**Automatic wall plastering machine**

**Who needs it and why**
- Municipal housing departments replaster rooms with their own crews and buy by tender. Plasterers are scarce and the work is heavy.
- The machine lays sand and cement mortar on a wall in upright strips and smooths it. The crew feeds it and moves it on.

**What it must do**
- Work under any ceiling from 2.85 to 4.2 m.
- Lay a strip at least 900 mm wide, with a coat set between 5 and 25 mm.
- Smooth to within 350 mm of floor and ceiling; the rest is done by hand.
- Carry 70 kg of mortar.
- Plaster 60 m² an hour.
- Stand firm while the mortar pushes it from the wall with 600 N, without drilling into the building.

**Handling**
- 100 kg at most, as set up for a 2.85 m ceiling and without mortar.
- Pass a doorway 850 mm wide and 2 m high; long pieces may come off.
- Two people set it up.

**Supply and safety**
- 220 V single phase from a 16 A IEC 60309 coupler; main drive 750 W.
- No lifting until the machine stands secure.
- If the power fails, the load stays up and can be let down by hand.
- The operator can stop it from anywhere round the machine. Nothing restarts by itself.

**Environment and upkeep**
- Wet, abrasive mortar falls on everything; the machine is rinsed daily.
- Bearings, motor and switchgear have published standard sizes, so that any supplier can quote for spares.

**Making**
- 300 machines a year.
- The maker is a sheet-metal and machining workshop. It has no moulds or casting patterns, and its tumbler for breaking edges takes nothing over 300 mm long.

**Design reasoning**

**What one strip asks**

1. **Load and time.** At 2.2 kg a litre, 70 kg of mortar is 32 litres, or 11 mm over a strip 1 m wide and 2.85 m high. At 60 m² an hour, such a strip may take 171 s.

**Standing firm without a fixing**

2. **The machine is jammed between floor and ceiling.** A free-standing mast loses. Under a 4.2 m ceiling, 600 N at 3.9 m is 2.3 kN m. At the mass limit, machine and mortar weigh 1.67 kN, so the feet would have to stand 1.4 m in front of the centre of mass. That doesn't pass an 850 mm door.

3. **Two rams on one foot pump press the posts up.** Separate screw jacks would have to be turned by equal amounts; rams on one line share the force. A 22 mm bore at 60 bar gives 380 mm² × 6 N/mm² = 2.3 kN each. A pressure switch permits climbing only above this pressure. There, two rams give 4.6 kN. Mast, head and mortar take about 1.8 kN, which leaves 2.8 kN on the rubber ceiling pads. With a friction of 0.5 they hold 1.4 kN. The relief valve opens at 70 bar; pump and rams are rated for 80. Four M12 feet take the load off the castors.

4. **The posts are stainless tube, 40 x 80 x 2.** Half the push, 300 N in the middle of 4.2 m, makes 315 N m and about 35 MPa at a rack-screw hole. At 4.2 m a splice stands near the middle too; its screws and threads must be calculated for this moment. Stiffness rules: each post bows about 6 mm at 4.2 m and 2 mm at 2.85 m. Aluminium of this section would bow nearly three times as far, and paint would wear under the rollers.

5. **The mast comes in sections.** The rams give 150 mm, the top plugs draw out by three steps of 70, and two pairs of extensions add 339, 679 or together 1018 mm. The ranges overlap from 2827 to 4205 mm. At 2.85 m only 23 mm is free above the lowered mast, so an upper post can't be lifted over a splice. The splice therefore sinks into the lower post, and the upper post slides in from the front.

**Climbing level**

6. **Racks, not ropes.** A rope needs a new length with every extension and can't push the head down. Each post section carries its own length of module 2 rack. Two 30-tooth pinions on one keyed shaft keep the head level.

7. **Drive.** The head is estimated at 64 kg. With mortar it weighs 134 kg × 9.81 = 1.3 kN, or 39 N m at the 30 mm pitch radius. The 30:1 worm reducer bears 84 N m and the 750 W motor gives 110 N m through it. That leaves 1.5 kN for drag on the wall. The motor could pull against 2.4 kN, so a torque limiter must cap it at 84 N m. If one pinion took all 84 N m, its 20 mm shaft seat would see about 55 MPa of shear and 40 MPa of bending at the shoulder, before the keyway's notch. At the bearing, bending is about 70 MPa. A fatigue sum for both places is still due. At 1400 rpm the head climbs at 147 mm/s; both passes take 31 s.

8. **Guides.** Mortar hangs 313 mm behind the racks' pitch line, on the wall side. Over roller levels 130 mm apart, 687 N × 313 / 130 = 1.65 kN, or 0.8 kN a roller. With the head's own weight and the wall's push, I estimate 1.6 kN on the worst roller, before any drag on the wall. Drag of 1.5 kN adds 1.5 kN × 417 mm / 130 mm / 2 = 2.4 kN and makes it 4.0 kN; tread and bearings have yet to be checked for that. Each acetal roller has two 6001 bearings. The front axle holes set the rack's distance from the pinion; the rear rollers leave 0.6 mm for the tube's tolerance. Collars on the lid scrape the posts.

**Laying up, smoothing down**

9. **The ceiling tips the trowel.** Going up, the trowel leans back 7 degrees at the top and its lower edge lays the coat. Going down, its top edge must touch the coat. An electric actuator would need a supply of its own and more wiring at the wettest place. Instead, two arms meet the ceiling; a 32 mm crank on each tips the trowel by about 9 degrees. A 400 N gas spring passes centre after 10 degrees, then finishes the trip and holds the arm at its stop. It resists with 3.4 N m at first, only 11 N at the roller. Mortar's resistance is unknown. With the arm level, the spring can put 10.8 N m / 28 mm = 390 N into its link, so I size for 400 N; at first the roller then needs (400 N × 32 mm + 3.4 N m) / 311 mm = 52 N.

10. **Trowel and hopper.** The trowel is 1000 mm long, in 2 mm stainless sheet, with a replaceable spring-steel knife. Three 30 W vibrators settle the mortar; rubber mounts behind its hinge brackets reduce the shaking that reaches the box. The hopper slopes at 45 degrees and is open to the wall. Its cheeks keep the rim's height right up to the wall.

11. **Coat thickness.** Two screws on the base bear on a loose rail laid along the wall. They set 4 to 30 mm.

**Stopping, power and cables**

12. **One stop chain.** Panel button, overload contact, radio stop and final limit contacts hold the main contactor. If any opens, the brake closes, and only a new start command restores power. A socket wrench on the worm's squared end winds the head down without power. The supply lead hangs from the head. The cabinet plugs in, and the vibrators' lead and an earth wire loop across to the trowel. One hose runs from the pump to each ram.

**Making**

- Box, plates, hopper and trowel are cut by laser and bent: at 300 a year this needs no press tools.
- Box sheets are 1.5 mm aluminium, powder-coated. Hopper, trowel and knife are stainless.
- Sockets, splices and top plugs share one extruded section: 2.87 m a machine, 860 m a year, is enough for a supplier's die.
- Axle seats are reamed in a jig. Pinions are hobbed, case-hardened and ground in the bore.
- On pieces too long for the tumbler, the edges that hands meet are brushed.
- Motor, reducer, bearings, rams, pump, gas springs and switchgear are bought.

**Assembly and service**

- Weld and paint the base; fit castors, feet, pump and rams.
- Fit reducer and motor on the cross shaft and build the guides round them; set the bearings with a gauge from the front axle holes.
- Add switches, panels and lid, then trowel, arms and cabinet.
- Set up the posts and lower the head over them. Fit the pinions through the side doors, then hopper and top beam.
- On site the head stays on the lower posts. Two people slide in the rest.

**Check against the brief**

- Volume, 300 a year: not shown. The processes suit it, but the workshop's hours for six machines a week must be added up.
- Ceilings 2.85 to 4.2 m: met, 2827 to 4205 mm.
- Strip and coat: met, 1000 mm and 4 to 30 mm as set. The bow of the posts can thicken the coat by 2 to 6 mm at mid-height; evenness is to be tested. A coat set to 5 mm could thus reach 11 mm; if the push does come near 600 N, the posts need a deeper section.
- Hand strips: met at the ceiling, about 230 mm. Missed at the floor: the coat starts 190 to 320 mm up, but the top edge that smooths it stops about 380 mm up under a 2.85 m ceiling and 510 mm up at 4.2 m. Question to the buyer: may the crew smooth that by hand? A cure takes a lower trowel and a third pair of extensions.
- 70 kg: met by drive and hopper. Cheeks that fell away towards the wall would enclose only about 14 of the 32 litres. At the rim's height they enclose 0.042 m² × 0.94 m = 39 litres; whether mortar escapes past them, through the gap left for the coat, is to be tested.
- 60 m² an hour: to be tested. The passes leave 140 s a strip for filling and moving.
- 600 N without drilling: to be tested. On the way up, the trowel's drag on the wall unloads the pads: at 45 bar they would hold 600 N only up to 0.4 kN of drag, at 60 bar they do so up to 1.5 kN, which is what the reducer's rating leaves for drag and the torque limiter must enforce. So the pressure switch is set to 60 bar. The final figure needs a test of the drag and of the pads' friction, and a check of the ceiling's load: with the hopper empty and the relief valve open, 5.3 kN from the rams less 1.0 kN of mast and head leaves 4.3 kN on the two pads. On the way down the trowel's drag adds to this; 1.5 kN of drag would make it 5.8 kN.
- 100 kg: missed. The estimate is about 115.5 kg; the mast alone, with its plugs and shoes, is about 36 kg. Question to the buyer: will 120 kg do? That leaves 4.5 kg for the pad contacts, the crank pole, the torque limiter and the estimate's error. Even aluminium posts would save only 13 kg, and bow nearly three times as far.
- Doorway: met, about 750 mm deep with arms raised and 1.06 m high on the lower posts.
- Two-person set-up: to be tested.
- Supply: met, 220 V, 16 A inlet, 750 W motor. Starting current against the 10 A breaker is to be tested.
- No lifting until secure: missed; it holds only while the rams have stroke left. A ram pumped to its end stop also closes the pressure switch, so each ceiling pad needs a contact of its own, closed not by a touch but only by the load that the pad needs to hold the push. No wire runs up the mast, so both must report by radio, as that switch does, and climbing must wait for all three. The contacts' springs, their room under the ceiling and their radio have still to be worked out.
- No restart: met, since the main contactor drops out and needs a new start command. Load held: not shown. Without the worm's friction the brake must hold 39 N m / 30 = 1.3 N m; its torque has to be specified. Radio stop range is to be tested.
- Lowering by hand: missed with the head up, where the wrench has to be used from a ladder. A jointed crank pole must replace it, turned from the floor clear of the head, and the closed cap over the worm's end must become a flap that the pole pushes open. The pole's length and joint and the flap's room before the worm have still to be worked out; the effort is to be tested.
- Mortar and rinsing: to be tested. Inlet and coupler are IP66/IP67 and lock with a ring, since no jet may reach IP44 ones.
- Standard spares: met for bearings (6001, HK1614, UCFL205), motor (IEC 80 B14), 22 mm controls and rail devices (EN 60715). Limit switches and panel breaker have no standard size named yet; such types must be chosen and their mountings redrawn. The gas springs must be the damped kind; a plain one would slam the arm.

Pad contacts, crank pole with its flap, torque limiter, standard limit switches and breaker, and the lower trowel with its extensions are not in the model below yet. Pad contacts, crank pole, torque limiter, standard limit switches and breaker, the brake's torque, the open sums, the tests behind the pressure setting and the buyer's two answers hold up its release.

design.py (build123d, millimetres) builds the pieces and their assembly, and ends with product, the parts list, where each made piece names the folder of its shop programs. Its other words: bodies: what moves as one, the first standing still; joins: how the copies of a body hold; joints: a tree, each at 0 in the pose drawn; stops: copies that meet at the end of a range; loops: pins that close a linkage; couples: gears, screws, belts and cables; followers: pushed along until they touch; rolls: how it runs on the floor; cables: drawn only; order: each copy with the way it comes from, and how far; show: about six seconds of the product at work; along: threaded on before the wire is fixed; beside: lies by the product; carries: the load of its use; yearly: how many are made in a year; spec: the ratings, loads, sizes and flows of such a product; drives: what moves each axis; tools: tool points with their payload; unit: two parts of one bought reducer or screw. Part 1 of 4:

FILE: design.py
"""Automatic wall plastering machine: a drive box climbs two racked posts with a hopper and a tilting trowel."""

from collections import defaultdict
from functools import cache
from math import acos, asin, atan2, ceil, cos, degrees, hypot, pi, radians, sin, sqrt, tan

from build123d import *


# x runs along the wall, y towards it. Sizes on the head count from the bottom front edge of the box.
HEAD_Z = 2260
LIFT_UP, PAYLOAD = 175, 70
BRACE_OUT, RAM_STROKE = 20, 150

# Base
TUBE_W, TUBE_H, TUBE_WALL, SIDE_W, SIDE_WALL = 50, 30, 1.5, 40, 2
BASE_HALF, BASE_FRONT, BASE_REAR = 420, 27, 455
CASTOR_H, CASTOR_WHEEL, CASTOR_TRAIL, CASTOR_PLATE = 80, 65, 24, 3
CASTOR_X, CASTOR_Y = 368, (40, 442)
CASTOR_HOLES = [(x, y) for x in (-37.5, 37.5) for y in (-25, 25)]
PAD_W, PAD_D, PAD_T = 100, 76, 10
FOOT_AT, FOOT_D, FOOT_H, KNOB_Z, FOOT_TURNS = (72, 50), 12, 124, 108, 5  # outwards from each castor
BASE_TOP = CASTOR_H + PAD_T + TUBE_H
BASE_MID = BASE_TOP - TUBE_H / 2
REAR_FACE = BASE_REAR + TUBE_W / 2
GAUGE_X, GAUGE_Z, GAUGE_T, GAUGE_L, CHAIN_EYE = 230, 25, 5, 80, 68
RAIL_Y, RAIL_W, RAIL_H, RAIL_L, RAIL_WALL = 524, 60, 40, 2000, 1.5
PUMP_FACE, PUMP_FLANGE, PUMP_BOLTS, TANK_BOLT, PUMP_PORTS = 67, 5, (190, 345), -298, [(193, 70), (32, 70)]
PEDAL_AT, PEDAL_SWING, RELEASE_AT, RELEASE_TURN, PRESSURE_AT = (55, 308, 72), 8, (170, 322, 70), 180, (205, 350, 68)
RAM_BOLTS, RAM_FOOT, RAM_D, RAM_TOP, RAM_ELBOW = (-36, 36), 8, 28, 300, 33

# Posts and racks
POST_X, POST_Y, POST_W, POST_D, POST_WALL = 355, 200, 40, 80, 2
MODULE, PINION_TEETH, PRESSURE_ANGLE, BACKLASH = 2, 30, 20, 0.4
PITCH, PINION_R = pi * MODULE, MODULE * PINION_TEETH / 2
RACK_TEETH, RACK_W, RACK_H, RACK_TIP = 141, 12, 20, 155
RACK_L = RACK_TEETH * PITCH
RACK_SCREW_Y, RACK_HOLE, RACK_COUNTERSINK = 13, 5.5, 11.2  # ISO 10642 M5
RACK_END_GAP, RACK_SCREW_END, RACK_SCREW_PITCH = 0.3, 43, 200
# Every ceiling from 2.85 to 4.2 m is reached: the rams give 150, the top plugs draw out by three steps of 70, and the short and long extensions,
# screwed under the upper posts alone or together, add 339, 679 or 1018. Both pairs lie ready
EXTENSION_TEETH, SHORT_TEETH, PLUG_STEP, PLUG_STEPS, PLUG_HOLD = 108, 54, 70, 3, 115
EXTENSIONS_X, EXTENSIONS_Y, SPLICES_Y = -1000, (-80, -180, 120, 20), (210, 295, 380, 465)
POST_Z = 173
POST_TOP = POST_Z + 3 * RACK_L
SPIGOT_W, SPIGOT_D, SPIGOT_END, SPIGOT_BORE, SPIGOT_TONGUE = 34.8, 74.8, 12, 28.5, 19  # it enters a tube that is 0.5 small with a wall of 2.2
SPIGOT_SCREWS = [(0, s * (POST_D / 2 - POST_WALL - SPIGOT_END / 2 - 0.5)) for s in (-1, 1)]
SPIGOT_THREAD = (6, 16, 20)  # size, thread and depth
SOCKET_L, SPLICE_L, PLUG_L, CAP_T, SHOE_T, SHOE_HALF = 270, 280, PLUG_STEPS * PLUG_STEP + PLUG_HOLD, 8, 5, 56
JOINT_SCREWS, JOINT_HOLE, JOINT_COUNTERSINK, SPIGOT_COUNTERSINK = (30, 100), 9.7, 13.44, 10.5  # ISO 10642 M6, from each end of a post
PIN_IN, PIN_HOLE, PIN_SUNK = 40, 9, 0.2  # the pins are set screws with a nylon locking patch, set just under the face
SLIDE_PIN_IN, SLIDE = 126, SPLICE_L / 2 + 2  # the splice sinks right into the lower post, by a pin in a slot
SLOT_Z = RACK_L - SLIDE_PIN_IN - SLIDE / 2
BEAM_HALF, BEAM_W, BEAM_H, BEAM_T = 537, 84, 15, 1.5
BEAM_END_L, BEAM_END_H, BEAM_END_T, CEILING_PAD_T = 200, 40, 3, 15
STOP_X, STOP_D, STOP_THREAD = 387, 14, (8, 18, 22)

# Box
BOX_HALF, BOX_D, BOX_H = 425, 430, 190
WALL, COVER, LIP, TOP_FLANGE, SILL = 1.5, 1.5, 12, 24, 55
WALL_TOP = BOX_H - COVER
FRAME_BOLTS = [(x, z) for x in (325, 362) for z in (33, 163)]
CORNER_X, CORNER_Z = 412, (18, 165)
LID_SCREWS = [(x, y) for y in (14, BOX_D - 14) for x in (-405, -140, 140, 405)]
OPENING, OPENING_H, OPENING_D = (115, 190), 115, 158
LANDING_X, LANDING_Y, LANDING_DROP = 285, 16, 28
PAN_Y, PAN_DROP, PAN_SCREWS = (180, 505), 26, [(265, -11), (400, -11)]
FLOOR_FRONT, FLOOR_REAR = ([(x, y) for x in (-240, 40, 245)] for y in (45, 168))
HOOD_HALF, HOOD_H, HOOD_SCREWS = 84, 140, [(s * 97, z) for s in (-1, 1) for z in (30, 115)]
DOOR_Y, DOOR_Z, DOORWAY = (78, 380), (34, 176), (92, 370, 44, 166)
HINGE_X, HINGE_Y, HINGE_Z, HINGE_L, HINGE_LEAF = BOX_HALF + 3.5, 72, (62, 148), 38, 1.2
WALL_RIVETS, DOOR_RIVETS = ([(y, z + dz) for z in HINGE_Z for dz in (-10, 10)] for y in (60, 99))
LOCK_AT, LOCK_TURN, DOOR_SWING = (350, 105), 90, 180
INLET_X, INLET_Z = 242, 137
INLET_SCREWS = [(INLET_X + dx, INLET_Z + dz) for dx in (-31, 31) for dz in (-31, 31)]
PLUG_Y = -54
GLANDS = [(-150, 100), (-200, 100)]
WIPER_T, WIPER_SCREWS = 8, [(355, 148), (326, 250)]
ANTENNA_AT, ANTENNA_D, ANTENNA_H, ANTENNA_STUD = (-130, 220), 48, 17, 12  # on the lid

# Cabinet
CABINET_X, CABINET_Z, CABINET_D, FASCIA_X = (-260, 78), (14, 165), 108, (-285, 110)
KEEPER_X, KEEPER_W, KEEPER_T = 101, 15, 3
TRAY_FLANGE, GASKET_T, FASCIA_BACK = 18, 2.5, -COVER - 0.2
FASCIA_SCREWS = [(x, z) for x in (CABINET_X[0] + 10.5, CABINET_X[1] - 10.5) for z in (30, 153)]
CABINET_SCREW_X, CABINET_SCREW_Z = -274, (22, 158)
CABINET_SCREWS = [(x, z) for x in (CABINET_SCREW_X, KEEPER_X) for z in CABINET_SCREW_Z]
LAMP_AT, STOP_BUTTON_AT, SELECTOR_AT, BREAKER_AT = (-70, 146), (-95, 61), (-47, 61), (8, 102)
BREAKER_SCREWS = [(BREAKER_AT[0], BREAKER_AT[1] + dz) for dz in (-36, 36)]
DIN_X, DIN_Z, DIN_H, DIN_SCREWS = (-256, -14), 105, 7.5, (-249, -21)
BOARD_AT, BOARD_W, BOARD_D, BOARD_T, STANDOFF = (18, 52), 100, 70, 1.6, 8
BOARD_HOLES = [(sx * (BOARD_W / 2 - 5), sy * (BOARD_D / 2 - 5)) for sx in (-1, 1) for sy in (-1, 1)]
BOARD_PLUGS = {"J1": (-27, 27), "J2": (-3, 27), "J3": (25, 27), "J4": (-27, -27), "J5": (-3, -27)}
TRAY_EARTH, FASCIA_EARTH, FLOOR_EARTH, PANEL_EARTH, PAN_EARTH = (-190, 38), (-228, 42), (-205, 150), (215, 16), (-215, 290)
REAR_EARTH, FRAME_EARTH, LID_EARTH, TROWEL_EARTH = (-235, 60), (-190, 325), (-190, 250), (-170, 109)
COVER_SCREWS = [(-230, 152), (50, 152)]
SADDLE_H, FRONT_SADDLE, FLOOR_SADDLES = 22, (150, 140), [(93, 115), (-281, 115)]
DOCK_X, DOCK_Z, DOCK_Y, DOCK_T = -120, 38, 130, 2
DOCK_SCREWS = [(DOCK_X + dx, DOCK_Z) for dx in (-40, 40)]
DOCK_FEET = [(DOCK_X + dx, 146) for dx in (-35, 35)]

# Guides and drive
PLATE_T, PLATE_Z, INNER_X, OUTER_X = 3, (5, 185), 303, 381
INNER_FACE, OUTER_FACE = INNER_X + PLATE_T, OUTER_X + PLATE_T
ROLLER_D, ROLLER_FLANGE, ROLLER_L, ROLLER_TREAD, ROLLER_X = 40, 48, 42, 38.3, 337
# Reamed holes place the axles: the front rollers give the mesh of the teeth, and the rear ones leave room for the largest tube.
# The flange bearings float on their bolts, and are tightened with a gauge that holds the pinion's seat at its distance from the two front axle holes
ROLLER_PLAY = {-1: 0.02, 1: 0.6}
ROLLERS = [(POST_Y + s * ((POST_D + ROLLER_D) / 2 + play), z) for s, play in ROLLER_PLAY.items() for z in (30, 160)]
SHAFT_Y, SHAFT_Z, SHAFT_D, SHAFT_SHOULDER, SEAT_D, PINION_W = RACK_TIP + MODULE - PINION_R, 105, 25, 314, 20, 20
SHAFT_HALF, SEAT_PLAY = SHAFT_SHOULDER + PINION_W - 0.5, 0.02
PINION_KEY, GEAR_KEY = (6, 6, 16, 3.5), (8, 7, 70, 4)  # DIN 6885 A: width, height, length, depth in the shaft
BEARING_BOLTS = [(SHAFT_Y + s * 49.5, SHAFT_Z) for s in (-1, 1)]  # UCFL205
GEAR_X, GEAR_RATIO, WORM_DROP, GEAR_FLANGE, GEAR_TOP = 152, 30, 50, 80, 60  # size 50 worm reducer
GEAR_FEET = [(dx, dy) for dx in (-35, 35) for dy in (-40, 40)]
MOTOR_SCREWS = [(50 * cos(radians(a)), 50 * sin(radians(a))) for a in (45, 135, 225, 315)]  # IEC 80 B14
MOTOR_RPM, GEAR_TORQUE, MOTOR_TORQUE = 1400, 84, 110  # N m at the shaft: what the reducer bears, and what the motor gives
CROSS_Y, CROSS_T, CROSS_TOP = 325, 2, SHAFT_Z + GEAR_TOP
CROSS_SCREWS = [(CROSS_Y + dy, CROSS_TOP - 19) for dy in (-10, 10)]
TIE_BOLTS = [(GEAR_X + dx, CROSS_Y) for dx in (-35, 35)]
# A switch's first contact opens after 2. Contactor (20 ms), brake (20 ms) and run-down (50 ms) take 10 more; the second contact opens after 15,
# and from there too the head stops short of the hard stop
CONTACT_Y, CONTACT_Z, CONTACT_DROP, OVERTRAVEL = 70, 22, 45, 27
PROBE_Y, PROBE_Z, SWITCH_W, SWITCH_STROKE = 222, 151, 36, 30
SWITCH_HOLES = [(-8, -48), (8, -48)]
GROMMET_AT, GROMMET_HOLE, PINION_HOLE = (42, 118), 20, 70
GUARD_Y, GUARD_Z, GUARD_SCREWS = (89, 164), (60, 184), [(103, 147), (103, 173)]

# Trip arms; sizes on an arm count from its pivot, with the arm level
PIVOT, ARM_ANGLE = (190, 243), 45
CRANK, STRUT_EYE = (16, -28), (35, -19)
EAR_T, EAR_TOP, KNUCKLE_T, HUB_T, HUB_D, PIVOT_FLANGE = 6, 265, 6, 24, 30, 2
EAR_FACE = OUTER_FACE + EAR_T
KNUCKLE_X = EAR_FACE + PIVOT_FLANGE
SLEEVE_D, SLEEVE_WALL, SLEEVE_Y = 20, 1.8, (-150, -2)
ARM_X = KNUCKLE_X + KNUCKLE_T + SLEEVE_D / 2
ROD_D, ROD_Y, ARM_HOLE = 16, (-478, -60), 6.2
RING_Y, ARM_WHEEL_Y, ARM_WHEEL_D, ARM_WHEEL_H, ARM_WHEEL_SCREWS = -100, -449, 50, 29, (-21, 21)
STOP_UP, STOP_DOWN = (-28, -11), (31, -5)
# The gas springs pass centre after 10 of the 25 degrees that the ceiling pushes, and at the end of these give 5 N m each
STRUT_FOOT, STRUT_X, STRUT_JOURNAL = (279, 64), KNUCKLE_X + KNUCKLE_T + 5, 9.4
LINK_X, BALL_W, LINK_END, SENSOR_Y = 490, 12, 29, 140

# Trowel; sizes on it count from its hinge, with the blade upright
TROWEL_HINGE, LEAN = (540, 40), 7
TROWEL_HALF, TROWEL_T, TROWEL_FACE, TROWEL_Z = 500, 2, 30, (-35, 160)
TROWEL_BACK = TROWEL_FACE - TROWEL_T
LUG_T, BUSH_FLANGE, PIVOT_L = 8, 2, 16.4
LINK_EYE, CHEEK_T = (-65, 167), 4
LINK_HOLES = [(LINK_EYE[0], z) for z in (124, 146, LINK_EYE[1], 189)]  # for a lean of 14, 9, 7 and 6 degrees
CHEEK_X = LINK_X - BALL_W / 2 - CHEEK_T
WING_X, WING_TOP, WING_BOLTS = 575, 190, [(-8, 20), (-8, 110)]
RIB_HALF, RIB_Y, RIB_Z, RIB_W = 378, 12, 67, 110
VIBRATOR_X, VIBRATOR_STUDS = (-300, 0, 300), [(dx, dz) for dx in (-22, 22) for dz in (-38, 38)]
KNIFE_T, KNIFE_Y, KNIFE_SCREWS = 1, 14, [k * 220 for k in range(-2, 3)]
MOUNT_D, MOUNT_L, BRACKET_T, BRACKET_X = 30, 15, 4, 390

# Hopper
HOPPER_HALF, HOPPER_T, HOPPER_TOP, HOPPER_RIM, HOPPER_KNEE = 470, 1.5, (268, 396), 13, (442, 222)
CHUTE_ANGLE, CHUTE_L = 7.5, 79
HOPPER_BOLTS, HOPPER_LUG_T, HOPPER_BAR, BAR_UP = [(352, 209), (378, 209)], 4, 25, 26
SKIRT_T, SKIRT_Y, SKIRT_SCREWS = 3, 44, [k * 215 for k in range(-2, 3)]

RIVET_NUTS, RIVET_NUT_SINK = {5: (7, 10), 8: (11, 14)}, 0.5  # thread: hole and length; the heads lie flush
# Cut edges that a hand meets are broken: pieces to 300 long are tumbled, and longer sheets and tube ends are brushed by this much
EDGE_BREAK = 0.3

SIDES = (1, -1)
X, Y, Z = Vector(1, 0, 0), Vector(0, 1, 0), Vector(0, 0, 1)


def swung(point, angle, about=(0, 0)):
    """A point of a lever (y, z), once the lever has turned about x at its pivot."""
    c, s = cos(radians(angle)), sin(radians(angle))
    return about[0] + point[0] * c - point[1] * s, about[1] + point[0] * s + point[1] * c


def apart(a, b):
    return hypot(b[0] - a[0], b[1] - a[1])


def heading(a, b):
    return degrees(atan2(b[1] - a[1], b[0] - a[0]))


def rack_screws(teeth):
    span = teeth * PITCH - 2 * RACK_SCREW_END
    gaps = ceil(span / RACK_SCREW_PITCH)
    return [RACK_SCREW_END + span * k / gaps for k in range(gaps + 1)]


def both(spots):
    return [(s * x, v) for s in SIDES for x, v in spots]


CRANK_UP, STRUT_UP = swung(CRANK, -ARM_ANGLE, PIVOT), swung(STRUT_EYE, -ARM_ANGLE, PIVOT)
LINK_REAR = swung(LINK_EYE, LEAN, TROWEL_HINGE)
LINK_L, STRUT_L = apart(CRANK_UP, LINK_REAR), apart(STRUT_FOOT, STRUT_UP)
ARM_STOPS = [swung(STOP_UP, -ARM_ANGLE, PIVOT), swung(STOP_DOWN, 0, PIVOT)]
LIFT_DOWN = POST_Z - PLATE_Z[0] - HEAD_Z
STOP_L = POST_TOP - HEAD_Z - LIFT_UP - EAR_TOP


# Sketches

def outline(*corners):
    """A face through (u, v) corners; a third number rounds that corner."""
    points, runs = [Vector(c[0], c[1]) for c in corners], []
    for k, (corner, p) in enumerate(zip(corners, points)):
        if len(corner) == 2 or not corner[2]:
            runs.append([p])
            continue
        a, b = (points[k - 1] - p).normalized(), (points[(k + 1) % len(points)] - p).normalized()
        half, r = acos(a.dot(b)) / 2, corner[2]
        runs.append([p + a * (r / tan(half)), p + (a + b).normalized() * (r / sin(half) - r), p + b * (r / tan(half))])
    edges = []
    for run, following in zip(runs, runs[1:] + runs[:1]):
        if len(run) == 3:
            edges.append(Edge.make_three_point_arc(*run))
        if (following[0] - run[-1]).length > 1e-6:
            edges.append(Edge.make_line(run[-1], following[0]))
    return Face(Wire(edges))


def rect(u0, u1, v0, v1, r=0):
    return outline((u0, v0, r), (u1, v0, r), (u1, v1, r), (u0, v1, r))


def centred(at, w, h, r=0):
    return rect(at[0] - w / 2, at[0] + w / 2, at[1] - h / 2, at[1] + h / 2, r)


def disc(d, at=(0, 0)):
    return Face(Wire.make_circle(d / 2, Plane(origin=(*at, 0))))


def discs(d, spots):
    return [disc(d, at) for at in spots]


def hexagon(flats):
    return outline(*[swung((flats / sqrt(3), 0), 60 * k) for k in range(6)])


def folded(t, *path, r=None):
    """The section of a folded sheet, which lies to the left of the path; the inside radius is one thickness."""
    r, points = r or t, [Vector(*p) for p in path]
    ways = [(b - a).normalized() for a, b in zip(points, points[1:])]
    near, far = [], []
    for p, before, after in zip(points, ways[:1] + ways, ways + ways[-1:]):
        left = before.cross(after).Z
        q = p + (Z.cross(before) + Z.cross(after)) * (t / (1 + before.dot(after)))
        near.append((p.X, p.Y, 0 if abs(left) < 1e-9 else r + t * (left > 0)))
        far.append((q.X, q.Y, 0 if abs(left) < 1e-9 else r + t * (left < 0)))
    return outline(*near, *far[::-1])


# Features

def pad(axis, start, end, *sketches, mode=Mode.ADD):
    """Extrudes sketches along an axis. They are drawn in (y, z) for "x", (x, z) for "y" and (x, y) for "z"."""
    plane, way = {"x": (Plane.YZ.offset(start), X), "y": (Plane.XZ.offset(-start), Y), "z": (Plane.XY.offset(start), Z)}[axis]
    extrude([plane.location * s for s in sketches], end - start, dir=way, mode=mode)


def cut(axis, start, end, *sketches):
    pad(axis, start, end, *sketches, mode=Mode.SUBTRACT)


def turn(*profile, at=Location(), mode=Mode.ADD):
    """Revolves a profile of (radius, z) corners."""
    revolve(at * Plane.XZ.location * outline(*profile), Axis(at.position, pointing(at)), mode=mode)


def aim(point, way):
    """A place whose z points the given way."""
    return Plane(origin=point, z_dir=way).location


def pointing(place):
    return (place * Pos(0, 0, 1)).position - place.position


def opposite(piece):
    with BuildPart() as hand:
        add(piece.mirror(Plane.YZ))
    return hand.part


def countersunk(d, head, depth, points, inward):
    for point in points:
        turn((0, 0), (head / 2, 0), (d / 2, (head - d) / 2), (d / 2, depth), (0, depth), at=aim(point, inward), mode=Mode.SUBTRACT)


def break_edges(builder, size, longer_than=20):
    """Chamfers the square edges of a sheet, and follows them round corners and bends. Size 0 leaves the piece as the laser cuts it."""
    normals = defaultdict(list)
    for face in builder.faces():
        for edge in face.edges().filter_by(GeomType.LINE):
            normals[edge].append(face.normal_at(edge @ 0.5))
    if size:
        chamfer([edge for edge, sides in normals.items() if edge.length > longer_than and abs(sides[0].dot(sides[-1])) < 0.01], size)


def rivet_nut_holes(d, points, inward):
    countersunk(RIVET_NUTS[d][0], RIVET_NUTS[d][0] + 2 * RIVET_NUT_SINK, 4, points, inward)


# Base

def tube_section(w, h, wall):
    return Face(centred((0, 0), w, h, 2 * wall).outer_wire(), [centred((0, 0), w - 2 * wall, h - 2 * wall, wall).outer_wire()])


@cache
def make_front_tube():
    with BuildPart() as tube:
        pad("x", -BASE_HALF, BASE_HALF, tube_section(TUBE_W, TUBE_H, TUBE_WALL))
    return tube.part


@cache
def make_rear_tube():
    with BuildPart() as tube:
        add(make_front_tube())
        rivet_nut_holes(8, [(TANK_BOLT, -TUBE_W / 2, 0)], Y)
    return tube.part


def cross_tube(nuts, inward):
    with BuildPart() as tube:
        pad("y", BASE_FRONT + TUBE_W / 2, BASE_REAR - TUBE_W / 2, tube_section(SIDE_W, TUBE_H, SIDE_WALL))
        chamfer(tube.edges().filter_by(Plane.XZ), EDGE_BREAK)
        rivet_nut_holes(8, nuts, inward)
    return tube.part


@cache
def make_side_tube():
    return cross_tube([(0, POST_Y + y, TUBE_H / 2) for y in RAM_BOLTS], -Z)


@cache
def make_pump_tube():
    """It takes the moment of the pedal, through two bolts in shear."""
    return cross_tube([(-SIDE_W / 2, y, 0) for y in PUMP_BOLTS], X)


@cache
def make_castor_pad():
    """Its ear carries a levelling foot."""
    (x, y), w, d = FOOT_AT, PAD_W / 2, PAD_D / 2
    with BuildPart() as plate:
        pad("z", -PAD_T / 2, PAD_T / 2, outline((-w, -d, 6), (w, -d, 6), (w, -8, 20), (x + 22, y + 5, 14), (x + 2, y + 22, 14), (14, d, 20), (-w, d, 6)))
        cut("z", -PAD_T, PAD_T, *discs(8, CASTOR_HOLES), disc(FOOT_D, FOOT_AT), centred((-4, 0), 48, 44, 10))
    return plate.part


@cache
def make_gauge_bracket():
    """Its screw bears on the floor rail and sets the coat between 4 and 30 mm; the eye stows the height chain."""
    with BuildPart() as bracket:
        pad("y", 0, GAUGE_T, rect(-20, 20, 10, BASE_TOP - 5, 5))
        cut("y", 0, GAUGE_T, disc(10.5, (0, GAUGE_Z)), disc(14, (0, CHAIN_EYE)))
    return bracket.part


@cache
def make_floor_rail():
    with BuildPart() as rail:
        pad("x", -RAIL_L / 2, RAIL_L / 2, tube_section(RAIL_W, RAIL_H, RAIL_WALL))
        chamfer(rail.edges().filter_by(Plane.YZ), EDGE_BREAK)
    return rail.part


# Posts

def spigot_section():
    """The aluminium profile that plugs the posts: its corners, which clear the rivet nuts, and those of the two voids beside the bore that slides on the ram."""
    w, d, tongue = SPIGOT_W / 2, SPIGOT_D / 2, SPIGOT_TONGUE / 2
    quarters = [(w, 24), (w - 3.5, 27.5), (tongue, 27.5), (tongue, d - 1), (tongue - 1, d)], [(5, 16.5), (14.5, 10), (14.5, 22.5), (8, d - SPIGOT_END)]
    half, void = (quarter + [(-x, y) for x, y in quarter[::-1]] for quarter in quarters)
    play = (POST_D - 2 * POST_WALL - SPIGOT_D) / 2
    corners = [(x, y + play * (abs(y) > 30)) for x, y in half + [(-x, -y) for x, y in half]]
    return corners, [[(s * x, s * y) for x, y in void] for s in SIDES]


def spigot(length, screws, tapped_ends=(), pins=()):
    """Countersunk screws draw it against the rear wall of the post, so that the joint has no play."""
    (corners, voids), rear = spigot_section(), POST_D / 2 - POST_WALL
    with BuildPart() as plug:
        pad("z", 0, length, outline(*corners))
        cut("z", 0, length, disc(SPIGOT_BORE), *[outline(*void) for void in voids])
        countersunk(6, SPIGOT_COUNTERSINK, SPIGOT_END + 1, [(0, rear, z) for z in screws], -Y)
        for side, z in pins:
            cut("y", *sorted((side * rear, side * (SPIGOT_D / 2 - SPIGOT_END))), disc(8, (0, z)))
        for z, inward in tapped_ends:
            for x, y in SPIGOT_SCREWS:
                blind_hole(aim((x, y, z), Z * inward), *SPIGOT_THREAD)
    return plug.part


def blind_hole(at, d, thread, depth):
    """A tapped hole that ends in the point of its drill."""
    core = (d - THREAD_PITCH[d]) / 2
    turn((0, 0), (d / 2, 0), (d / 2, thread), (core, thread), (core, depth), (0, depth + 0.6 * core), at=at, mode=Mode.SUBTRACT)


@cache
def make_post_socket():
    return spigot(SOCKET_L, JOINT_SCREWS, [(0, 1), (SOCKET_L, -1)])


SPLICE_SCREWS = [SPLICE_L / 2 + s * z for s in SIDES for z in JOINT_SCREWS]


@cache
def make_post_splice():
    return spigot(SPLICE_L, SPLICE_SCREWS, pins=[(-1, SPLICE_L / 2 - PIN_IN), (1, SPLICE_L / 2 - SLIDE_PIN_IN)])


PLUG_SCREWS = [PLUG_L - JOINT_SCREWS[0] - k * PLUG_STEP for k in range(PLUG_STEPS + len(JOINT_SCREWS))]


@cache
def make_top_plug():
    """It draws out of the post from hole to hole, and both joint screws hold it at every step; the upper guide rollers still stop 26 short of the post's end."""
    return spigot(PLUG_L, PLUG_SCREWS, [(PLUG_L, -1)])


@cache
def make_socket_cap():
    with BuildPart() as cap:
        pad("z", 0, CAP_T, outline(*[(0.99 * x, 0.99 * y) for x, y in spigot_section()[0]]))
        cut("z", 0, CAP_T, disc(9), *discs(6.6, SPIGOT_SCREWS))
    return cap.part


@cache
def make_right_shoe():
    """Carries the post, stops the head, and holds out a tongue for the lower limit contact."""
    low, step, tongue = OVERTRAVEL - CONTACT_DROP - PLATE_Z[0] - SHOE_T, CONTACT_Y + 20, (OUTER_FACE + 7, OUTER_FACE + 29)
    with BuildPart() as shoe:
        pad("x", *tongue, folded(SHOE_T, (CONTACT_Y - 12, low), (step, low), (step - SHOE_T - low, -SHOE_T), (POST_Y - SHOE_HALF, -SHOE_T), r=8))
        pad("z", -SHOE_T, 0, outline((320, POST_Y - SHOE_HALF, 8), (tongue[1], POST_Y - SHOE_HALF), (tongue[1], POST_Y - 30, 10), (tongue[0], POST_Y - 10, 10), (tongue[0], POST_Y + SHOE_HALF, 5), (320, POST_Y + SHOE_HALF, 8)))
        cut("z", -SHOE_T, 0, disc(RAM_D + 3, (POST_X, POST_Y)), *discs(6.6, [(POST_X + x, POST_Y + y) for x, y in SPIGOT_SCREWS]))
    return shoe.part


@cache
def make_left_shoe():
    return opposite(make_right_shoe())


def post(teeth, racks=1):
    """A right-hand post, with the rack screws in its inner wall and the joint screws in its rear wall."""
    length = racks * teeth * PITCH
    screws = [(-POST_W / 2, RACK_TIP + RACK_SCREW_Y - POST_Y, k * teeth * PITCH + z) for k in range(racks) for z in rack_screws(teeth)]
    with BuildPart() as tube:
        pad("z", 0, length, tube_section(POST_W, POST_D, POST_WALL))
        chamfer(tube.edges().filter_by(Plane.XY), EDGE_BREAK)
        rivet_nut_holes(5, screws, X)
        countersunk(JOINT_HOLE, JOINT_COUNTERSINK, 4, [(0, POST_D / 2, z) for z in (*JOINT_SCREWS, *(length - z for z in JOINT_SCREWS))], -Y)
    return tube.part


@cache
def make_right_lower_post():
    with BuildPart() as tube:
        add(post(RACK_TEETH))
        cut("y", -POST_D, 0, disc(PIN_HOLE, (0, RACK_L - PIN_IN)))
        cut("y", 0, POST_D, centred((0, SLOT_Z), PIN_HOLE, SLIDE + PIN_HOLE, PIN_HOLE / 2))
    return tube.part


@cache
def make_left_lower_post():
    return opposite(make_right_lower_post())


@cache
def make_right_upper_post():
    return post(RACK_TEETH, 2)


@cache
def make_left_upper_post():
    return opposite(make_right_upper_post())


@cache
def make_extension():
    """Turned end for end, it fits the left post."""
    return post(EXTENSION_TEETH)


@cache
def make_short_extension():
    return post(SHORT_TEETH)


def rack_section(teeth):
    """Both ends stop short of the middle of a gap, so that the posts butt and the pitch runs on."""
    slope, root, end = tan(radians(PRESSURE_ANGLE)), 2.25 * MODULE, teeth * PITCH - RACK_END_GAP
    tip, foot = PITCH / 4 - MODULE * slope, PITCH / 4 + 1.25 * MODULE * slope
    flanks = [(y, (k + 0.5) * PITCH + dz) for k in range(teeth) for y, dz in ((root, -foot), (0, -tip), (0, tip), (root, foot))]
    with BuildPart() as rack:
        pad("x", -RACK_W / 2, RACK_W / 2, outline((RACK_H, end), (RACK_H, RACK_END_GAP), (root, RACK_END_GAP), *flanks, (root, end)))
        countersunk(RACK_HOLE, RACK_COUNTERSINK, RACK_W, [(-RACK_W / 2, RACK_SCREW_Y, z) for z in rack_screws(teeth)], X)
    return rack.part


@cache
def make_rack():
    return rack_section(RACK_TEETH)


@cache
def make_extension_rack():
    return rack_section(EXTENSION_TEETH)


@cache
def make_short_rack():
    return rack_section(SHORT_TEETH)


@cache
def make_top_stop():
    """A strut under the ceiling pad, which meets the ear of the trip arm however far the top plugs are drawn out."""
    with BuildPart() as strut:
        pad("z", -STOP_L, 0, disc(STOP_D))
        blind_hole(aim((0, 0, 0), -Z), *STOP_THREAD)
    return strut.part


@cache
def make_top_beam(edge=EDGE_BREAK):
    half = BEAM_W / 2 + 3
    with BuildPart() as beam:
        pad("x", -BEAM_HALF, BEAM_HALF, folded(BEAM_T, (-half, BEAM_H), (-half, 0), (half, 0), (half, BEAM_H)))
        cut("z", 0, BEAM_T, *discs(6.6, both([(POST_X + x, y) for x, y in SPIGOT_SCREWS])), *discs(9, both([(STOP_X, 0)])))
        break_edges(beam, edge)
    return beam.part


@cache
def make_beam_end():
    with BuildPart() as plate:
        pad("x", -BEAM_END_T / 2, BEAM_END_T / 2, rect(-BEAM_END_L / 2, BEAM_END_L / 2, BEAM_H - BEAM_END_H, BEAM_H, 3))
    return plate.part


@cache
def make_ceiling_pad():
    with BuildPart() as rubber:
        pad("z", 0, CEILING_PAD_T, centred((5, 0), 100, 48, 6))
        cut("z", 0, CEILING_PAD_T, disc(16, (STOP_X - POST_X, 0)))
    return rubber.part


# Box

CLINCH_HOLE = {4: 5.4, 5: 6.4}
PANEL_HALF = BOX_HALF - WALL - 0.2


@cache
def make_front_panel(edge=EDGE_BREAK):
    with BuildPart() as panel:
        pad("x", -PANEL_HALF, PANEL_HALF, folded(WALL, (TOP_FLANGE, WALL_TOP), (0, WALL_TOP), (0, 0), (SILL, 0)))
        cut("y", 0, SILL, rect(*OPENING, 0, OPENING_H))
        cut("y", 0, WALL, rect(CABINET_X[0] - 2, CABINET_X[1] + 2, CABINET_Z[0] - 1, CABINET_Z[1] + 3, 1), disc(44, (INLET_X, INLET_Z)))
        cut("y", 0, WALL, *discs(9, both(FRAME_BOLTS)), *discs(5.5, both([(CORNER_X, CORNER_Z[0])])), *discs(CLINCH_HOLE[5], INLET_SCREWS))
        cut("y", 0, WALL, *discs(CLINCH_HOLE[4], CABINET_SCREWS))
        cut("z", 0, WALL, *discs(9, both([(LANDING_X, LANDING_Y)])), *discs(5.5, FLOOR_FRONT), disc(5, PANEL_EARTH))
        cut("z", WALL_TOP - WALL, WALL_TOP, *discs(CLINCH_HOLE[5], LID_SCREWS[:4]))
        break_edges(panel, edge)
    return panel.part


@cache
def make_rear_panel(edge=EDGE_BREAK):
    """Its ledge roofs the back of the pan."""
    inner = BOX_D - WALL
    with BuildPart() as panel:
        pad("x", -PANEL_HALF, PANEL_HALF, folded(WALL, (PAN_Y[1], WALL), (BOX_D, WALL), (BOX_D, WALL_TOP), (BOX_D - TOP_FLANGE, WALL_TOP)))
        cut("y", inner, PAN_Y[1], *[rect(s * (INNER_FACE + COVER), s * BOX_HALF, 0, 4) for s in SIDES])
        cut("y", inner, PAN_Y[1], rect(GEAR_X - HOOD_HALF + 3, GEAR_X + HOOD_HALF - 3, 0, HOOD_H - 3))
        cut("y", inner, BOX_D, *discs(9, both(FRAME_BOLTS)), *discs(5.5, both([(CORNER_X, z) for z in CORNER_Z])), *discs(16.2, GLANDS), disc(5, REAR_EARTH))
        cut("y", inner, BOX_D, *discs(CLINCH_HOLE[5], [(GEAR_X + x, z) for x, z in HOOD_SCREWS]))
        cut("z", WALL_TOP - WALL, WALL_TOP, *discs(CLINCH_HOLE[5], LID_SCREWS[4:]))
        break_edges(panel, edge)
    return panel.part


@cache
def make_right_panel(edge=EDGE_BREAK):
    front, rear, tip = WALL, BOX_D - WALL, BOX_HALF - 25
    with BuildPart() as panel:
        pad("z", 3.5, WALL_TOP - 3.5, folded(WALL, (tip, front), (BOX_HALF, front), (BOX_HALF, rear), (tip, rear)))
        cut("x", BOX_HALF - WALL, BOX_HALF, rect(*DOORWAY, 5), *discs(3.1, WALL_RIVETS))
        cut("y", front, front + WALL, disc(CLINCH_HOLE[5], (CORNER_X, CORNER_Z[0])))
        cut("y", rear - WALL, rear, *discs(CLINCH_HOLE[5], [(CORNER_X, z) for z in CORNER_Z]))
        break_edges(panel, edge)
    return panel.part


@cache
def make_left_panel(edge=EDGE_BREAK):
    return opposite(make_right_panel(edge))


@cache
def make_door(edge=EDGE_BREAK):
    with BuildPart() as door:
        pad("x", -COVER / 2, COVER / 2, rect(*DOOR_Y, *DOOR_Z, 4))
        cut("x", -COVER, COVER, disc(16.2, LOCK_AT), *discs(3.1, DOOR_RIVETS))
        break_edges(door, edge)
    return door.part


@cache
def make_lid(edge=EDGE_BREAK):
    out, low, gap = COVER + 0.2, BOX_H - LIP, 2 * COVER + 0.5
    half, front, rear = BOX_HALF + out, -out, BOX_D + out
    post_hole = [(321, 153), (337, 153), (337, 158), (379, 158), (379, 146), (EAR_FACE + 1, 146), (EAR_FACE + 1, 256), (379, 256), (379, 242), (333, 242), (333, 177), (321, 177)]
    with BuildPart() as lid:
        pad("x", gap - half, half - gap, folded(COVER, (rear, low), (rear, BOX_H), (front, BOX_H), (front, low)))
        pad("y", front + gap, rear - gap, folded(COVER, (half, low), (half, BOX_H), (-half, BOX_H), (-half, low)))
        cut("z", WALL_TOP, BOX_H, *discs(5.5, LID_SCREWS), *discs(CLINCH_HOLE[5], both(WIPER_SCREWS)))
        cut("z", WALL_TOP, BOX_H, disc(7, (SWITCH_W / 2 - INNER_X, PROBE_Y)), *discs(12.2, [(ARM_X, SENSOR_Y), ANTENNA_AT]), disc(5, LID_EARTH))
        for s in SIDES:
            cut("z", WALL_TOP, BOX_H, outline(*[(s * x, y) for x, y in post_hole]), centred((s * STRUT_X, 219), 11, 62, 3))
            cut("z", WALL_TOP, BOX_H, centred((s * (INNER_X + PLATE_T / 2), 366), 5, 56))
        break_edges(lid, edge)
    return lid.part


@cache
def make_floor(edge=EDGE_BREAK):
    with BuildPart() as floor:
        pad("z", WALL, WALL + COVER, rect(1 - INNER_X, INNER_X - 1, 32, PAN_Y[0] + 15, 3))
        cut("z", WALL, WALL + COVER, rect(*OPENING, 0, OPENING_D), *discs(CLINCH_HOLE[5], FLOOR_FRONT + FLOOR_REAR), *[centred(at, 5.5, 8.5, 2.75) for at in DOCK_FEET], disc(5, FLOOR_EARTH))
        break_edges(floor, edge)
    return floor.part


@cache
def make_pan(edge=EDGE_BREAK):
    half, (front, rear), gap = INNER_FACE + COVER, PAN_Y, 2 * COVER + 0.5
    with BuildPart() as pan:
        pad("x", gap - half, half - gap, folded(COVER, (OPENING_D, WALL - COVER), (front, WALL - COVER), (front, -PAN_DROP), (rear, -PAN_DROP), (rear, -0.2)))
        pad("y", front + gap, rear - gap, folded(COVER, (-half, -0.2), (-half, -PAN_DROP), (half, -PAN_DROP), (half, -0.2)))
        cut("x", -half, half, *discs(5.5, PAN_SCREWS))
        cut("z", -PAN_DROP, WALL, *discs(5.5, FLOOR_REAR), disc(5, PAN_EARTH))
        break_edges(pan, edge)
    return pan.part


@cache
def make_motor_hood():
    """The motor's fan draws through its slots and blows out of the opening in the front."""
    rear, gap, foot = PAN_Y[1], 2 * COVER + 0.5, HOOD_HALF + 24
    with BuildPart() as hood:
        pad("z", 4, HOOD_H - gap, folded(COVER, (foot, BOX_D + COVER), (HOOD_HALF, BOX_D + COVER), (HOOD_HALF, rear), (-HOOD_HALF, rear), (-HOOD_HALF, BOX_D + COVER), (-foot, BOX_D + COVER)))
        pad("x", gap - HOOD_HALF, HOOD_HALF - gap, folded(COVER, (rear, HOOD_H - 20), (rear, HOOD_H), (BOX_D + 0.2, HOOD_H)))
        cut("y", BOX_D, BOX_D + COVER, *discs(5.5, HOOD_SCREWS))
        cut("y", rear - COVER, rear, *[centred((15 * k, 60), 7, 80, 3.5) for k in range(-4, 5)])
    return hood.part


@cache
def make_wiper():
    """A collar on the lid that scrapes the post; the ear of the guide plate closes its open side."""
    gap = 0.8
    inner, front, rear, rack = POST_X - POST_W / 2 - gap, POST_Y - POST_D / 2 - gap, POST_Y + POST_D / 2 + gap, RACK_TIP - gap
    with BuildPart() as collar:
        pad("z", -WIPER_T / 2, WIPER_T / 2, outline((378, 139, 4), (378, front), (inner + 2 * gap, front), (inner + 2 * gap, rack), (inner - RACK_W, rack), (inner - RACK_W, rack + RACK_H + 2 * gap),
                                                    (inner, rack + RACK_H + 2 * gap), (inner, rear), (378, rear), (378, 260, 4), (307, 260, 14), (307, 139, 14)))
        cut("z", -WIPER_T, WIPER_T, *discs(5.5, WIPER_SCREWS))
    return collar.part


# Cabinet

@cache
def make_cabinet_tray():
    """Its floor laps under its sides, and a bead of sealant closes seams and corners. The fascia screws to its flanges."""
    (left, right), (low, top), gap = CABINET_X, CABINET_Z, 2 * COVER + 0.5
    with BuildPart() as tray:
        pad("z", low + gap, top, folded(COVER, (right - TRAY_FLANGE, 0), (right, 0), (right, CABINET_D), (left, CABINET_D), (left, 0), (left + TRAY_FLANGE, 0)))
        pad("x", left + gap, right - gap, folded(COVER, (0, low), (CABINET_D, low), (CABINET_D, low + 20)))
        pad("z", low, low + COVER, rect(left, right, 0, CABINET_D - gap))
        pad("y", gap, CABINET_D - gap, *[rect(x, x + COVER, low + COVER + 0.2, top) for x in (left, right - COVER)])
        cut("y", CABINET_D - COVER, CABINET_D, centred((DOCK_X, DOCK_Z), 62, 24, 2), *discs(CLINCH_HOLE[4], DOCK_SCREWS + COVER_SCREWS), *discs(4.5, [(x, DIN_Z) for x in DIN_SCREWS]), disc(5, TRAY_EARTH))
        cut("z", low, low + COVER, *discs(4.2, [(BOARD_AT[0] + x, BOARD_AT[1] + y) for x, y in BOARD_HOLES]))
        cut("y", 0, COVER, *discs(CLINCH_HOLE[4], FASCIA_SCREWS))
        cut("x", left, right, rect(CABINET_D - 6, CABINET_D, top - 2, top))
    return tray.part


@cache
def make_cabinet_cover():
    (left, right), top = CABINET_X, CABINET_Z[1]
    with BuildPart() as cover:
        pad("x", left, right, folded(COVER, (0, top), (CABINET_D, top), (CABINET_D, top - 22)))
        cut("y", CABINET_D, CABINET_D + COVER, *discs(4.5, COVER_SCREWS))
    return cover.part


@cache
def make_cabinet_front(edge=EDGE_BREAK):
    """It comes off with its controls, so that a straight driver reaches every terminal. The lid's lip runs on behind its top edge."""
    sheet = ("y", FASCIA_BACK - WALL, FASCIA_BACK)
    with BuildPart() as fascia:
        pad(*sheet, rect(*FASCIA_X, 0, BOX_H, 2))
        cut(*sheet, *discs(22.4, [LAMP_AT, STOP_BUTTON_AT, SELECTOR_AT]), centred(BREAKER_AT, 23, 57, 1))  # IEC 60947-5-1, 22 mm
        cut(*sheet, *discs(CLINCH_HOLE[4], BREAKER_SCREWS), *discs(4.5, CABINET_SCREWS + FASCIA_SCREWS), disc(5, FASCIA_EARTH))
        break_edges(fascia, edge)
    return fascia.part


@cache
def make_cabinet_gasket():
    """Closed-cell foam behind the fascia, squeezed by a third on the front panel and on the rim of tray and cover"""
    sheet = ("y", FASCIA_BACK, FASCIA_BACK + GASKET_T)
    with BuildPart() as gasket:
        pad(*sheet, rect(*FASCIA_X, 0, BOX_H - LIP - 0.5, 2))
        cut(*sheet, rect(CABINET_X[0] + TRAY_FLANGE, CABINET_X[1] - TRAY_FLANGE, CABINET_Z[0] + 3, CABINET_Z[1] - 2, 3), *discs(4.5, CABINET_SCREWS + FASCIA_SCREWS))
    return gasket.part


@cache
def make_cabinet_keeper():
    with BuildPart() as strip:
        pad("y", -KEEPER_T, 0, centred((0, (BOX_H - LIP + 2) / 2), KEEPER_W, BOX_H - LIP - 2, 2))
        cut("y", -KEEPER_T, 0, *discs(4.5, [(0, z) for z in CABINET_SCREW_Z]))
    return strip.part


@cache
def make_dock_bracket():
    foot = WALL + COVER
    with BuildPart() as bracket:
        pad("x", DOCK_X - 50, DOCK_X + 50, folded(DOCK_T, (DOCK_Y, DOCK_Z + 20), (DOCK_Y, foot), (OPENING_D - 2, foot)))
        cut("y", DOCK_Y, DOCK_Y + DOCK_T, centred((DOCK_X, DOCK_Z), 62, 24, 2), *discs(CLINCH_HOLE[4], DOCK_SCREWS))
        cut("z", foot, foot + DOCK_T, *discs(CLINCH_HOLE[5], DOCK_FEET))
    return bracket.part


@cache
def make_control_board():
    with BuildPart() as board:
        pad("z", 0, BOARD_T, centred((0, 0), BOARD_W, BOARD_D))
        cut("z", 0, BOARD_T, *discs(3.2, BOARD_HOLES))
    return board.part


# Guides and drive

@cache
def make_right_inner_plate():
    front, rear, (low, top), web = WALL, BOX_D - WALL, PLATE_Z, ("x", INNER_X, INNER_FACE)
    with BuildPart() as plate:
        pad("z", low, top, folded(PLATE_T, (339, rear), (INNER_X, rear), (INNER_X, front), (339, front)))
        pad(*web, outline((340, top), (392, top), (392, 224, 6), (340, 224, 6)), outline((252, low), (252, -21, 4), (413, -21, 4), (413, low)))
        cut(*web, disc(SHAFT_D + 7, (SHAFT_Y, SHAFT_Z)), *discs(13, BEARING_BOLTS), *discs(AXLE_SEAT, ROLLERS), *discs(9, HOPPER_BOLTS))
        cut(*web, *discs(6.6, CROSS_SCREWS), *discs(CLINCH_HOLE[5], PAN_SCREWS), *discs(5.5, GUARD_SCREWS), *discs(4.5, [(PROBE_Y + y, PROBE_Z + z) for y, z in SWITCH_HOLES]))
        cut(*web, disc(GROMMET_HOLE, GROMMET_AT), rect(285, 402, 18, 122, 15), rect(22, 112, 22, 62, 10), rect(158, 242, 18, 72, 10), rect(358, 408, 138, 170, 8), rect(22, 84, 138, 170, 8))
        cut("y", 0, BOX_D, *discs(9, FRAME_BOLTS[:2]))
    return plate.part


@cache
def make_left_inner_plate():
    return opposite(make_right_inner_plate())


@cache
def make_right_outer_plate(edge=EDGE_BREAK):
    """Its tongue rises through the lid and backs the ear of the trip arm."""
    front, rear, (low, top), web = WALL, BOX_D - WALL, PLATE_Z, ("x", OUTER_X, OUTER_FACE)
    with BuildPart() as plate:
        pad("z", low, top, folded(PLATE_T, (347, front), (OUTER_FACE, front), (OUTER_FACE, rear), (347, rear)))
        pad(*web, outline((149, top), (254, top), (254, 200, 2), (149, 200, 2)), outline((300, low), (300, -58, 4), (360, -58, 4), (360, low)))
        cut(*web, disc(PINION_HOLE, (SHAFT_Y, SHAFT_Z)), *discs(AXLE_SEAT, ROLLERS), disc(6.4, STRUT_FOOT))
        cut(*web, *discs(4.5, [(CONTACT_Y + y, CONTACT_Z - z) for y, z in SWITCH_HOLES]), disc(GROMMET_HOLE, GROMMET_AT), rect(298, 406, 26, 162, 15), rect(166, 236, 26, 62, 12), rect(22, 100, 140, 170, 8))
        cut("y", 0, BOX_D, *discs(9, FRAME_BOLTS[2:]))
        break_edges(plate, edge)
    return plate.part


@cache
def make_left_outer_plate(edge=EDGE_BREAK):
    return opposite(make_right_outer_plate(edge))


@cache
def make_right_guard():
    """Keeps fingers and mortar from the pinion; the post and its rack close the open side."""
    (front, rear), (low, top), rack, gap = GUARD_Y, GUARD_Z, POST_X - POST_W / 2 - RACK_W, 2 * COVER + 0.5
    with BuildPart() as guard:
        pad("z", low + gap, top, folded(COVER, (rack - 2, rear), (INNER_FACE, rear), (INNER_FACE, front), (OUTER_X - 1, front)))
        pad("y", front + gap, RACK_TIP - 2, folded(COVER, (INNER_FACE, top), (INNER_FACE, low), (OUTER_X - 1, low)))
        cut("x", INNER_FACE, rack, disc(SHAFT_D + 7, (SHAFT_Y, SHAFT_Z)), disc(AXLE_D + 8, ROLLERS[1]), *discs(5.5, GUARD_SCREWS), rect(rear - 8, rear, top - 4, top))
    return guard.part


@cache
def make_left_guard():
    return opposite(make_right_guard())


@cache
def make_cross_member():
    half, gap = 25, 2 * CROSS_T + 1
    with BuildPart() as member:
        pad("x", gap - INNER_X, INNER_X - gap, folded(CROSS_T, (CROSS_Y + half, CROSS_TOP - 22), (CROSS_Y + half, CROSS_TOP), (CROSS_Y - half, CROSS_TOP), (CROSS_Y - half, CROSS_TOP - 22)))
        pad("y", CROSS_Y - half + gap, CROSS_Y + half - gap, folded(CROSS_T, (INNER_X, CROSS_TOP - 30), (INNER_X, CROSS_TOP), (-INNER_X, CROSS_TOP), (-INNER_X, CROSS_TOP - 30)))
        cut("x", -INNER_X, INNER_X, *discs(6.6, CROSS_SCREWS))
        cut("z", CROSS_TOP - CROSS_T, CROSS_TOP, *discs(9, TIE_BOLTS), disc(5, FRAME_EARTH))
    return member.part


@cache
def make_torque_arm():
    with BuildPart() as arm:
        pad("y", SHAFT_Y - 54, CROSS_Y + 20, folded(PLATE_T, (GEAR_X - 56, 19), (GEAR_X - 56, 0), (GEAR_X + 56, 0), (GEAR_X + 56, 19)))
        cut("z", 0, PLATE_T, *discs(9, TIE_BOLTS + [(GEAR_X + x, SHAFT_Y + y) for x, y in GEAR_FEET]), rect(GEAR_X - 25, GEAR_X + 25, 195, 295, 20))
    return arm.part


BEARING_6001 = (12, 28, 8)
ROLLER_WAIST, ROLLER_SEAT = 24, BEARING_6001[1] - 0.1


@cache
def make_guide_roller():
    seat, width, waist = ROLLER_SEAT / 2, BEARING_6001[2], ROLLER_WAIST / 2
    with BuildPart() as roller:
        turn((seat + 0.5, 0), (ROLLER_D / 2 - 1, 0), (ROLLER_D / 2, 1), (ROLLER_D / 2, ROLLER_TREAD), (ROLLER_FLANGE / 2, ROLLER_TREAD), (ROLLER_FLANGE / 2, ROLLER_L), (seat + 0.5, ROLLER_L),
             (seat, ROLLER_L - 0.5), (seat, ROLLER_L - width), (waist, ROLLER_L - width), (waist, width), (seat, width), (seat, 0.5))
    return roller.part

AXLE_SEAT, AXLE_SPIGOT = BEARING_6001[0], PLATE_T - 0.5
AXLE_D, AXLE_L, AXLE_SHOULDER, AXLE_JOURNAL = 16, OUTER_X - INNER_FACE + 2 * AXLE_SPIGOT, ROLLER_X - INNER_FACE + AXLE_SPIGOT, AXLE_SEAT - 0.02
END_THREAD, END_DEPTH = 15, 19


@cache
def make_roller_axle():
    """Each end sits in a reamed hole; the outer screw clamps plate, support ring, both inner rings and their spacer against the shoulder."""
    r, j = AXLE_D / 2, AXLE_JOURNAL / 2
    with BuildPart() as axle:
        turn((0, 0), (j - 0.5, 0), (j, 0.5), (j, AXLE_SPIGOT), (r, AXLE_SPIGOT), (r, AXLE_SHOULDER), (j, AXLE_SHOULDER), (j, AXLE_L - 0.5), (j - 0.5, AXLE_L), (0, AXLE_L))
        for z, inward in ((0, 1), (AXLE_L, -1)):
            blind_hole(aim((0, 0, z), Z * inward), 8, END_THREAD, END_DEPTH)
    return axle.part


KEYS = [(GEAR_X, SHAFT_D, GEAR_KEY)] + [(s * (SHAFT_SHOULDER + PINION_W / 2), SEAT_D, PINION_KEY) for s in SIDES]
SHAFT_THREAD, SHAFT_DEPTH = 15, 19


@cache
def make_cross_shaft():
    r, seat = SHAFT_D / 2, (SEAT_D - SEAT_PLAY) / 2
    end = [(r, SHAFT_SHOULDER - 0.5), (r - 0.5, SHAFT_SHOULDER), (seat, SHAFT_SHOULDER), (seat, SHAFT_HALF - 0.5), (seat - 0.5, SHAFT_HALF), (0, SHAFT_HALF)]
    with BuildPart() as shaft:
        turn(*[(a, -z) for a, z in end[::-1]], *end)
        for z, d, (w, _, length, depth) in KEYS:
            cut("x", d / 2 - depth, d, centred((0, z), w, length, w / 2))
        for s in SIDES:
            blind_hole(aim((0, 0, s * SHAFT_HALF), Z * -s), 8, SHAFT_THREAD, SHAFT_DEPTH)
    return shaft.part


KEYWAY_TO, KEYWAY_R = SEAT_D / 2 + 2.8, 0.5


def gear_teeth():
    base, root, tip = PINION_R * cos(radians(PRESSURE_ANGLE)), PINION_R - 1.25 * MODULE, PINION_R + MODULE
    involute = lambda r: tan(acos(base / r)) - acos(base / r)
    half = lambda r: degrees((PITCH - BACKLASH) / 4 / PINION_R - BACKLASH / 4 / PINION_R + involute(PINION_R) - involute(r))
    radii, step, edges = [base + (tip - base) * (k / 5) ** 1.5 for k in range(6)], 360 / PINION_TEETH, []
    spot = lambda r, angle: Vector(*swung((r, 0), angle))
    for a in (k * step for k in range(PINION_TEETH)):
        rise, fall = ([spot(r, a + s * half(r)) for r in radii] for s in (-1, 1))
        edges += [Edge.make_line(spot(root, a - half(base)), rise[0]), Edge.make_spline(rise), Edge.make_three_point_arc(rise[-1], spot(tip, a), fall[-1]), Edge.make_spline(fall[::-1]),
                  Edge.make_line(fall[0], spot(root, a + half(base))), Edge.make_three_point_arc(spot(root, a + half(base)), spot(root, a + step / 2), spot(root, a + step - half(base)))]
    return Face(Wire(edges))


@cache
def make_pinion():
    r = SEAT_D / 2
    with BuildPart() as pinion:
        pad("z", 0, PINION_W, gear_teeth())
        turn((0, 0), (r + 0.5, 0), (r, 0.5), (r, PINION_W - 0.5), (r + 0.5, PINION_W), (0, PINION_W), mode=Mode.SUBTRACT)
        cut("z", 0, PINION_W, rect(0, KEYWAY_TO, -PINION_KEY[0] / 2, PINION_KEY[0] / 2, KEYWAY_R))
    return pinion.part


# Trip arms and links

BUSH_BORE, BUSH_D, EYE_BORE, CRANK_D = 16, 20, 12, 16
NEEDLE_BORE, NEEDLE_D, NEEDLE_L = 16, 22, 14  # HK1614


@cache
def make_arm_ear():
    """It carries the arm's pivot and stops, and leads the moment of the link into both upper roller axles"""
    axles, top = ROLLERS[1::2], PLATE_Z[1] - 1
    (front, level), (rear, _) = axles
    with BuildPart() as ear:
        pad("x", -EAR_T / 2, EAR_T / 2, outline((front - 13, level - 13, 10), (rear + 13, level - 13, 10), (rear + 13, level + 13, 10), (240, top, 10), (240, EAR_TOP - 18, 10), (222, EAR_TOP, 10),
                                                (149, EAR_TOP, 10), (149, top, 6), (front - 13, level + 13, 10)))
        cut("x", -EAR_T, EAR_T, *discs(8.2, axles), disc(10.2, PIVOT), *discs(6, ARM_STOPS), rect(172, 222, 166, 196, 12))
    return ear.part


@cache
def make_knuckle():
    """The upper edges of its tail and of its heel meet the two stop screws."""
    top, low, heel, boss = STOP_UP[1] - 5, CRANK[1] - 14, STOP_DOWN[1] - 5, HUB_D / 2 + 5
    with BuildPart() as knuckle:
        pad("x", -KNUCKLE_T / 2, KNUCKLE_T / 2, outline((-60, low + 6, 4), (0, low), (26, low, 12), (45, -25, 9), (45, heel, 8), (boss, heel, 3), (boss, boss, boss - 1), (-boss, boss, boss - 1), (-boss, top, 3), (-60, top, 4)))
        cut("x", -KNUCKLE_T, KNUCKLE_T, disc(NEEDLE_D), disc(CRANK_D + 0.2, CRANK), disc(6, STRUT_EYE))
    return knuckle.part


@cache
def make_knuckle_hub():
    with BuildPart() as hub:
        pad("x", -HUB_T / 2, HUB_T / 2, disc(HUB_D))
        cut("x", -HUB_T, HUB_T, disc(NEEDLE_D))
    return hub.part


@cache
def make_arm_sleeve():
    with BuildPart() as tube:
        pad("y", *SLEEVE_Y, disc(SLEEVE_D))
        cut("y", *SLEEVE_Y, disc(SLEEVE_D - 2 * SLEEVE_WALL))
        cut("z", -SLEEVE_D, SLEEVE_D, disc(ARM_HOLE, (0, RING_Y)))
    return tube.part


@cache
def make_arm_rod():
    with BuildPart() as rod:
        pad("y", *ROD_Y, disc(ROD_D))
        cut("z", -ROD_D, ROD_D, *discs(ARM_HOLE, [(0, RING_Y), (0, RING_Y - 25)]), *discs(4.5, [(0, ARM_WHEEL_Y + y) for y in ARM_WHEEL_SCREWS]))
    return rod.part


RUNNING_PLAY, SPACER_D = 0.06, 16
CRANK_L, CRANK_THREAD = LINK_X - BALL_W / 2 - KNUCKLE_X, (8, 16, 20)
STRUT_SHOULDER = KNUCKLE_X + KNUCKLE_T - OUTER_FACE
# Bore, length of the body, length and diameter of the journal
PIVOT_SLEEVE = (8.2, 0, PIVOT_L, BUSH_BORE - RUNNING_PLAY)
ARM_PIVOT, ARM_PIVOT_FLANGE = (10.2, PIVOT_FLANGE, KNUCKLE_T + HUB_T + 0.4, NEEDLE_BORE - 0.01), 28
ARM_PIVOT_RELIEF = (0.2, 1.25, 2, 0.6)  # DIN 509 E: depth, width of its floor, whole width and radius
BEARING_SPACER = (12.2, 0, ROLLER_L - 2 * BEARING_6001[2], AXLE_D)
STRUT_PIN = (6.4, STRUT_SHOULDER, STRUT_JOURNAL, EYE_BORE - RUNNING_PLAY)
STRUT_SLEEVE = (6.4, 0, STRUT_JOURNAL, EYE_BORE - RUNNING_PLAY)
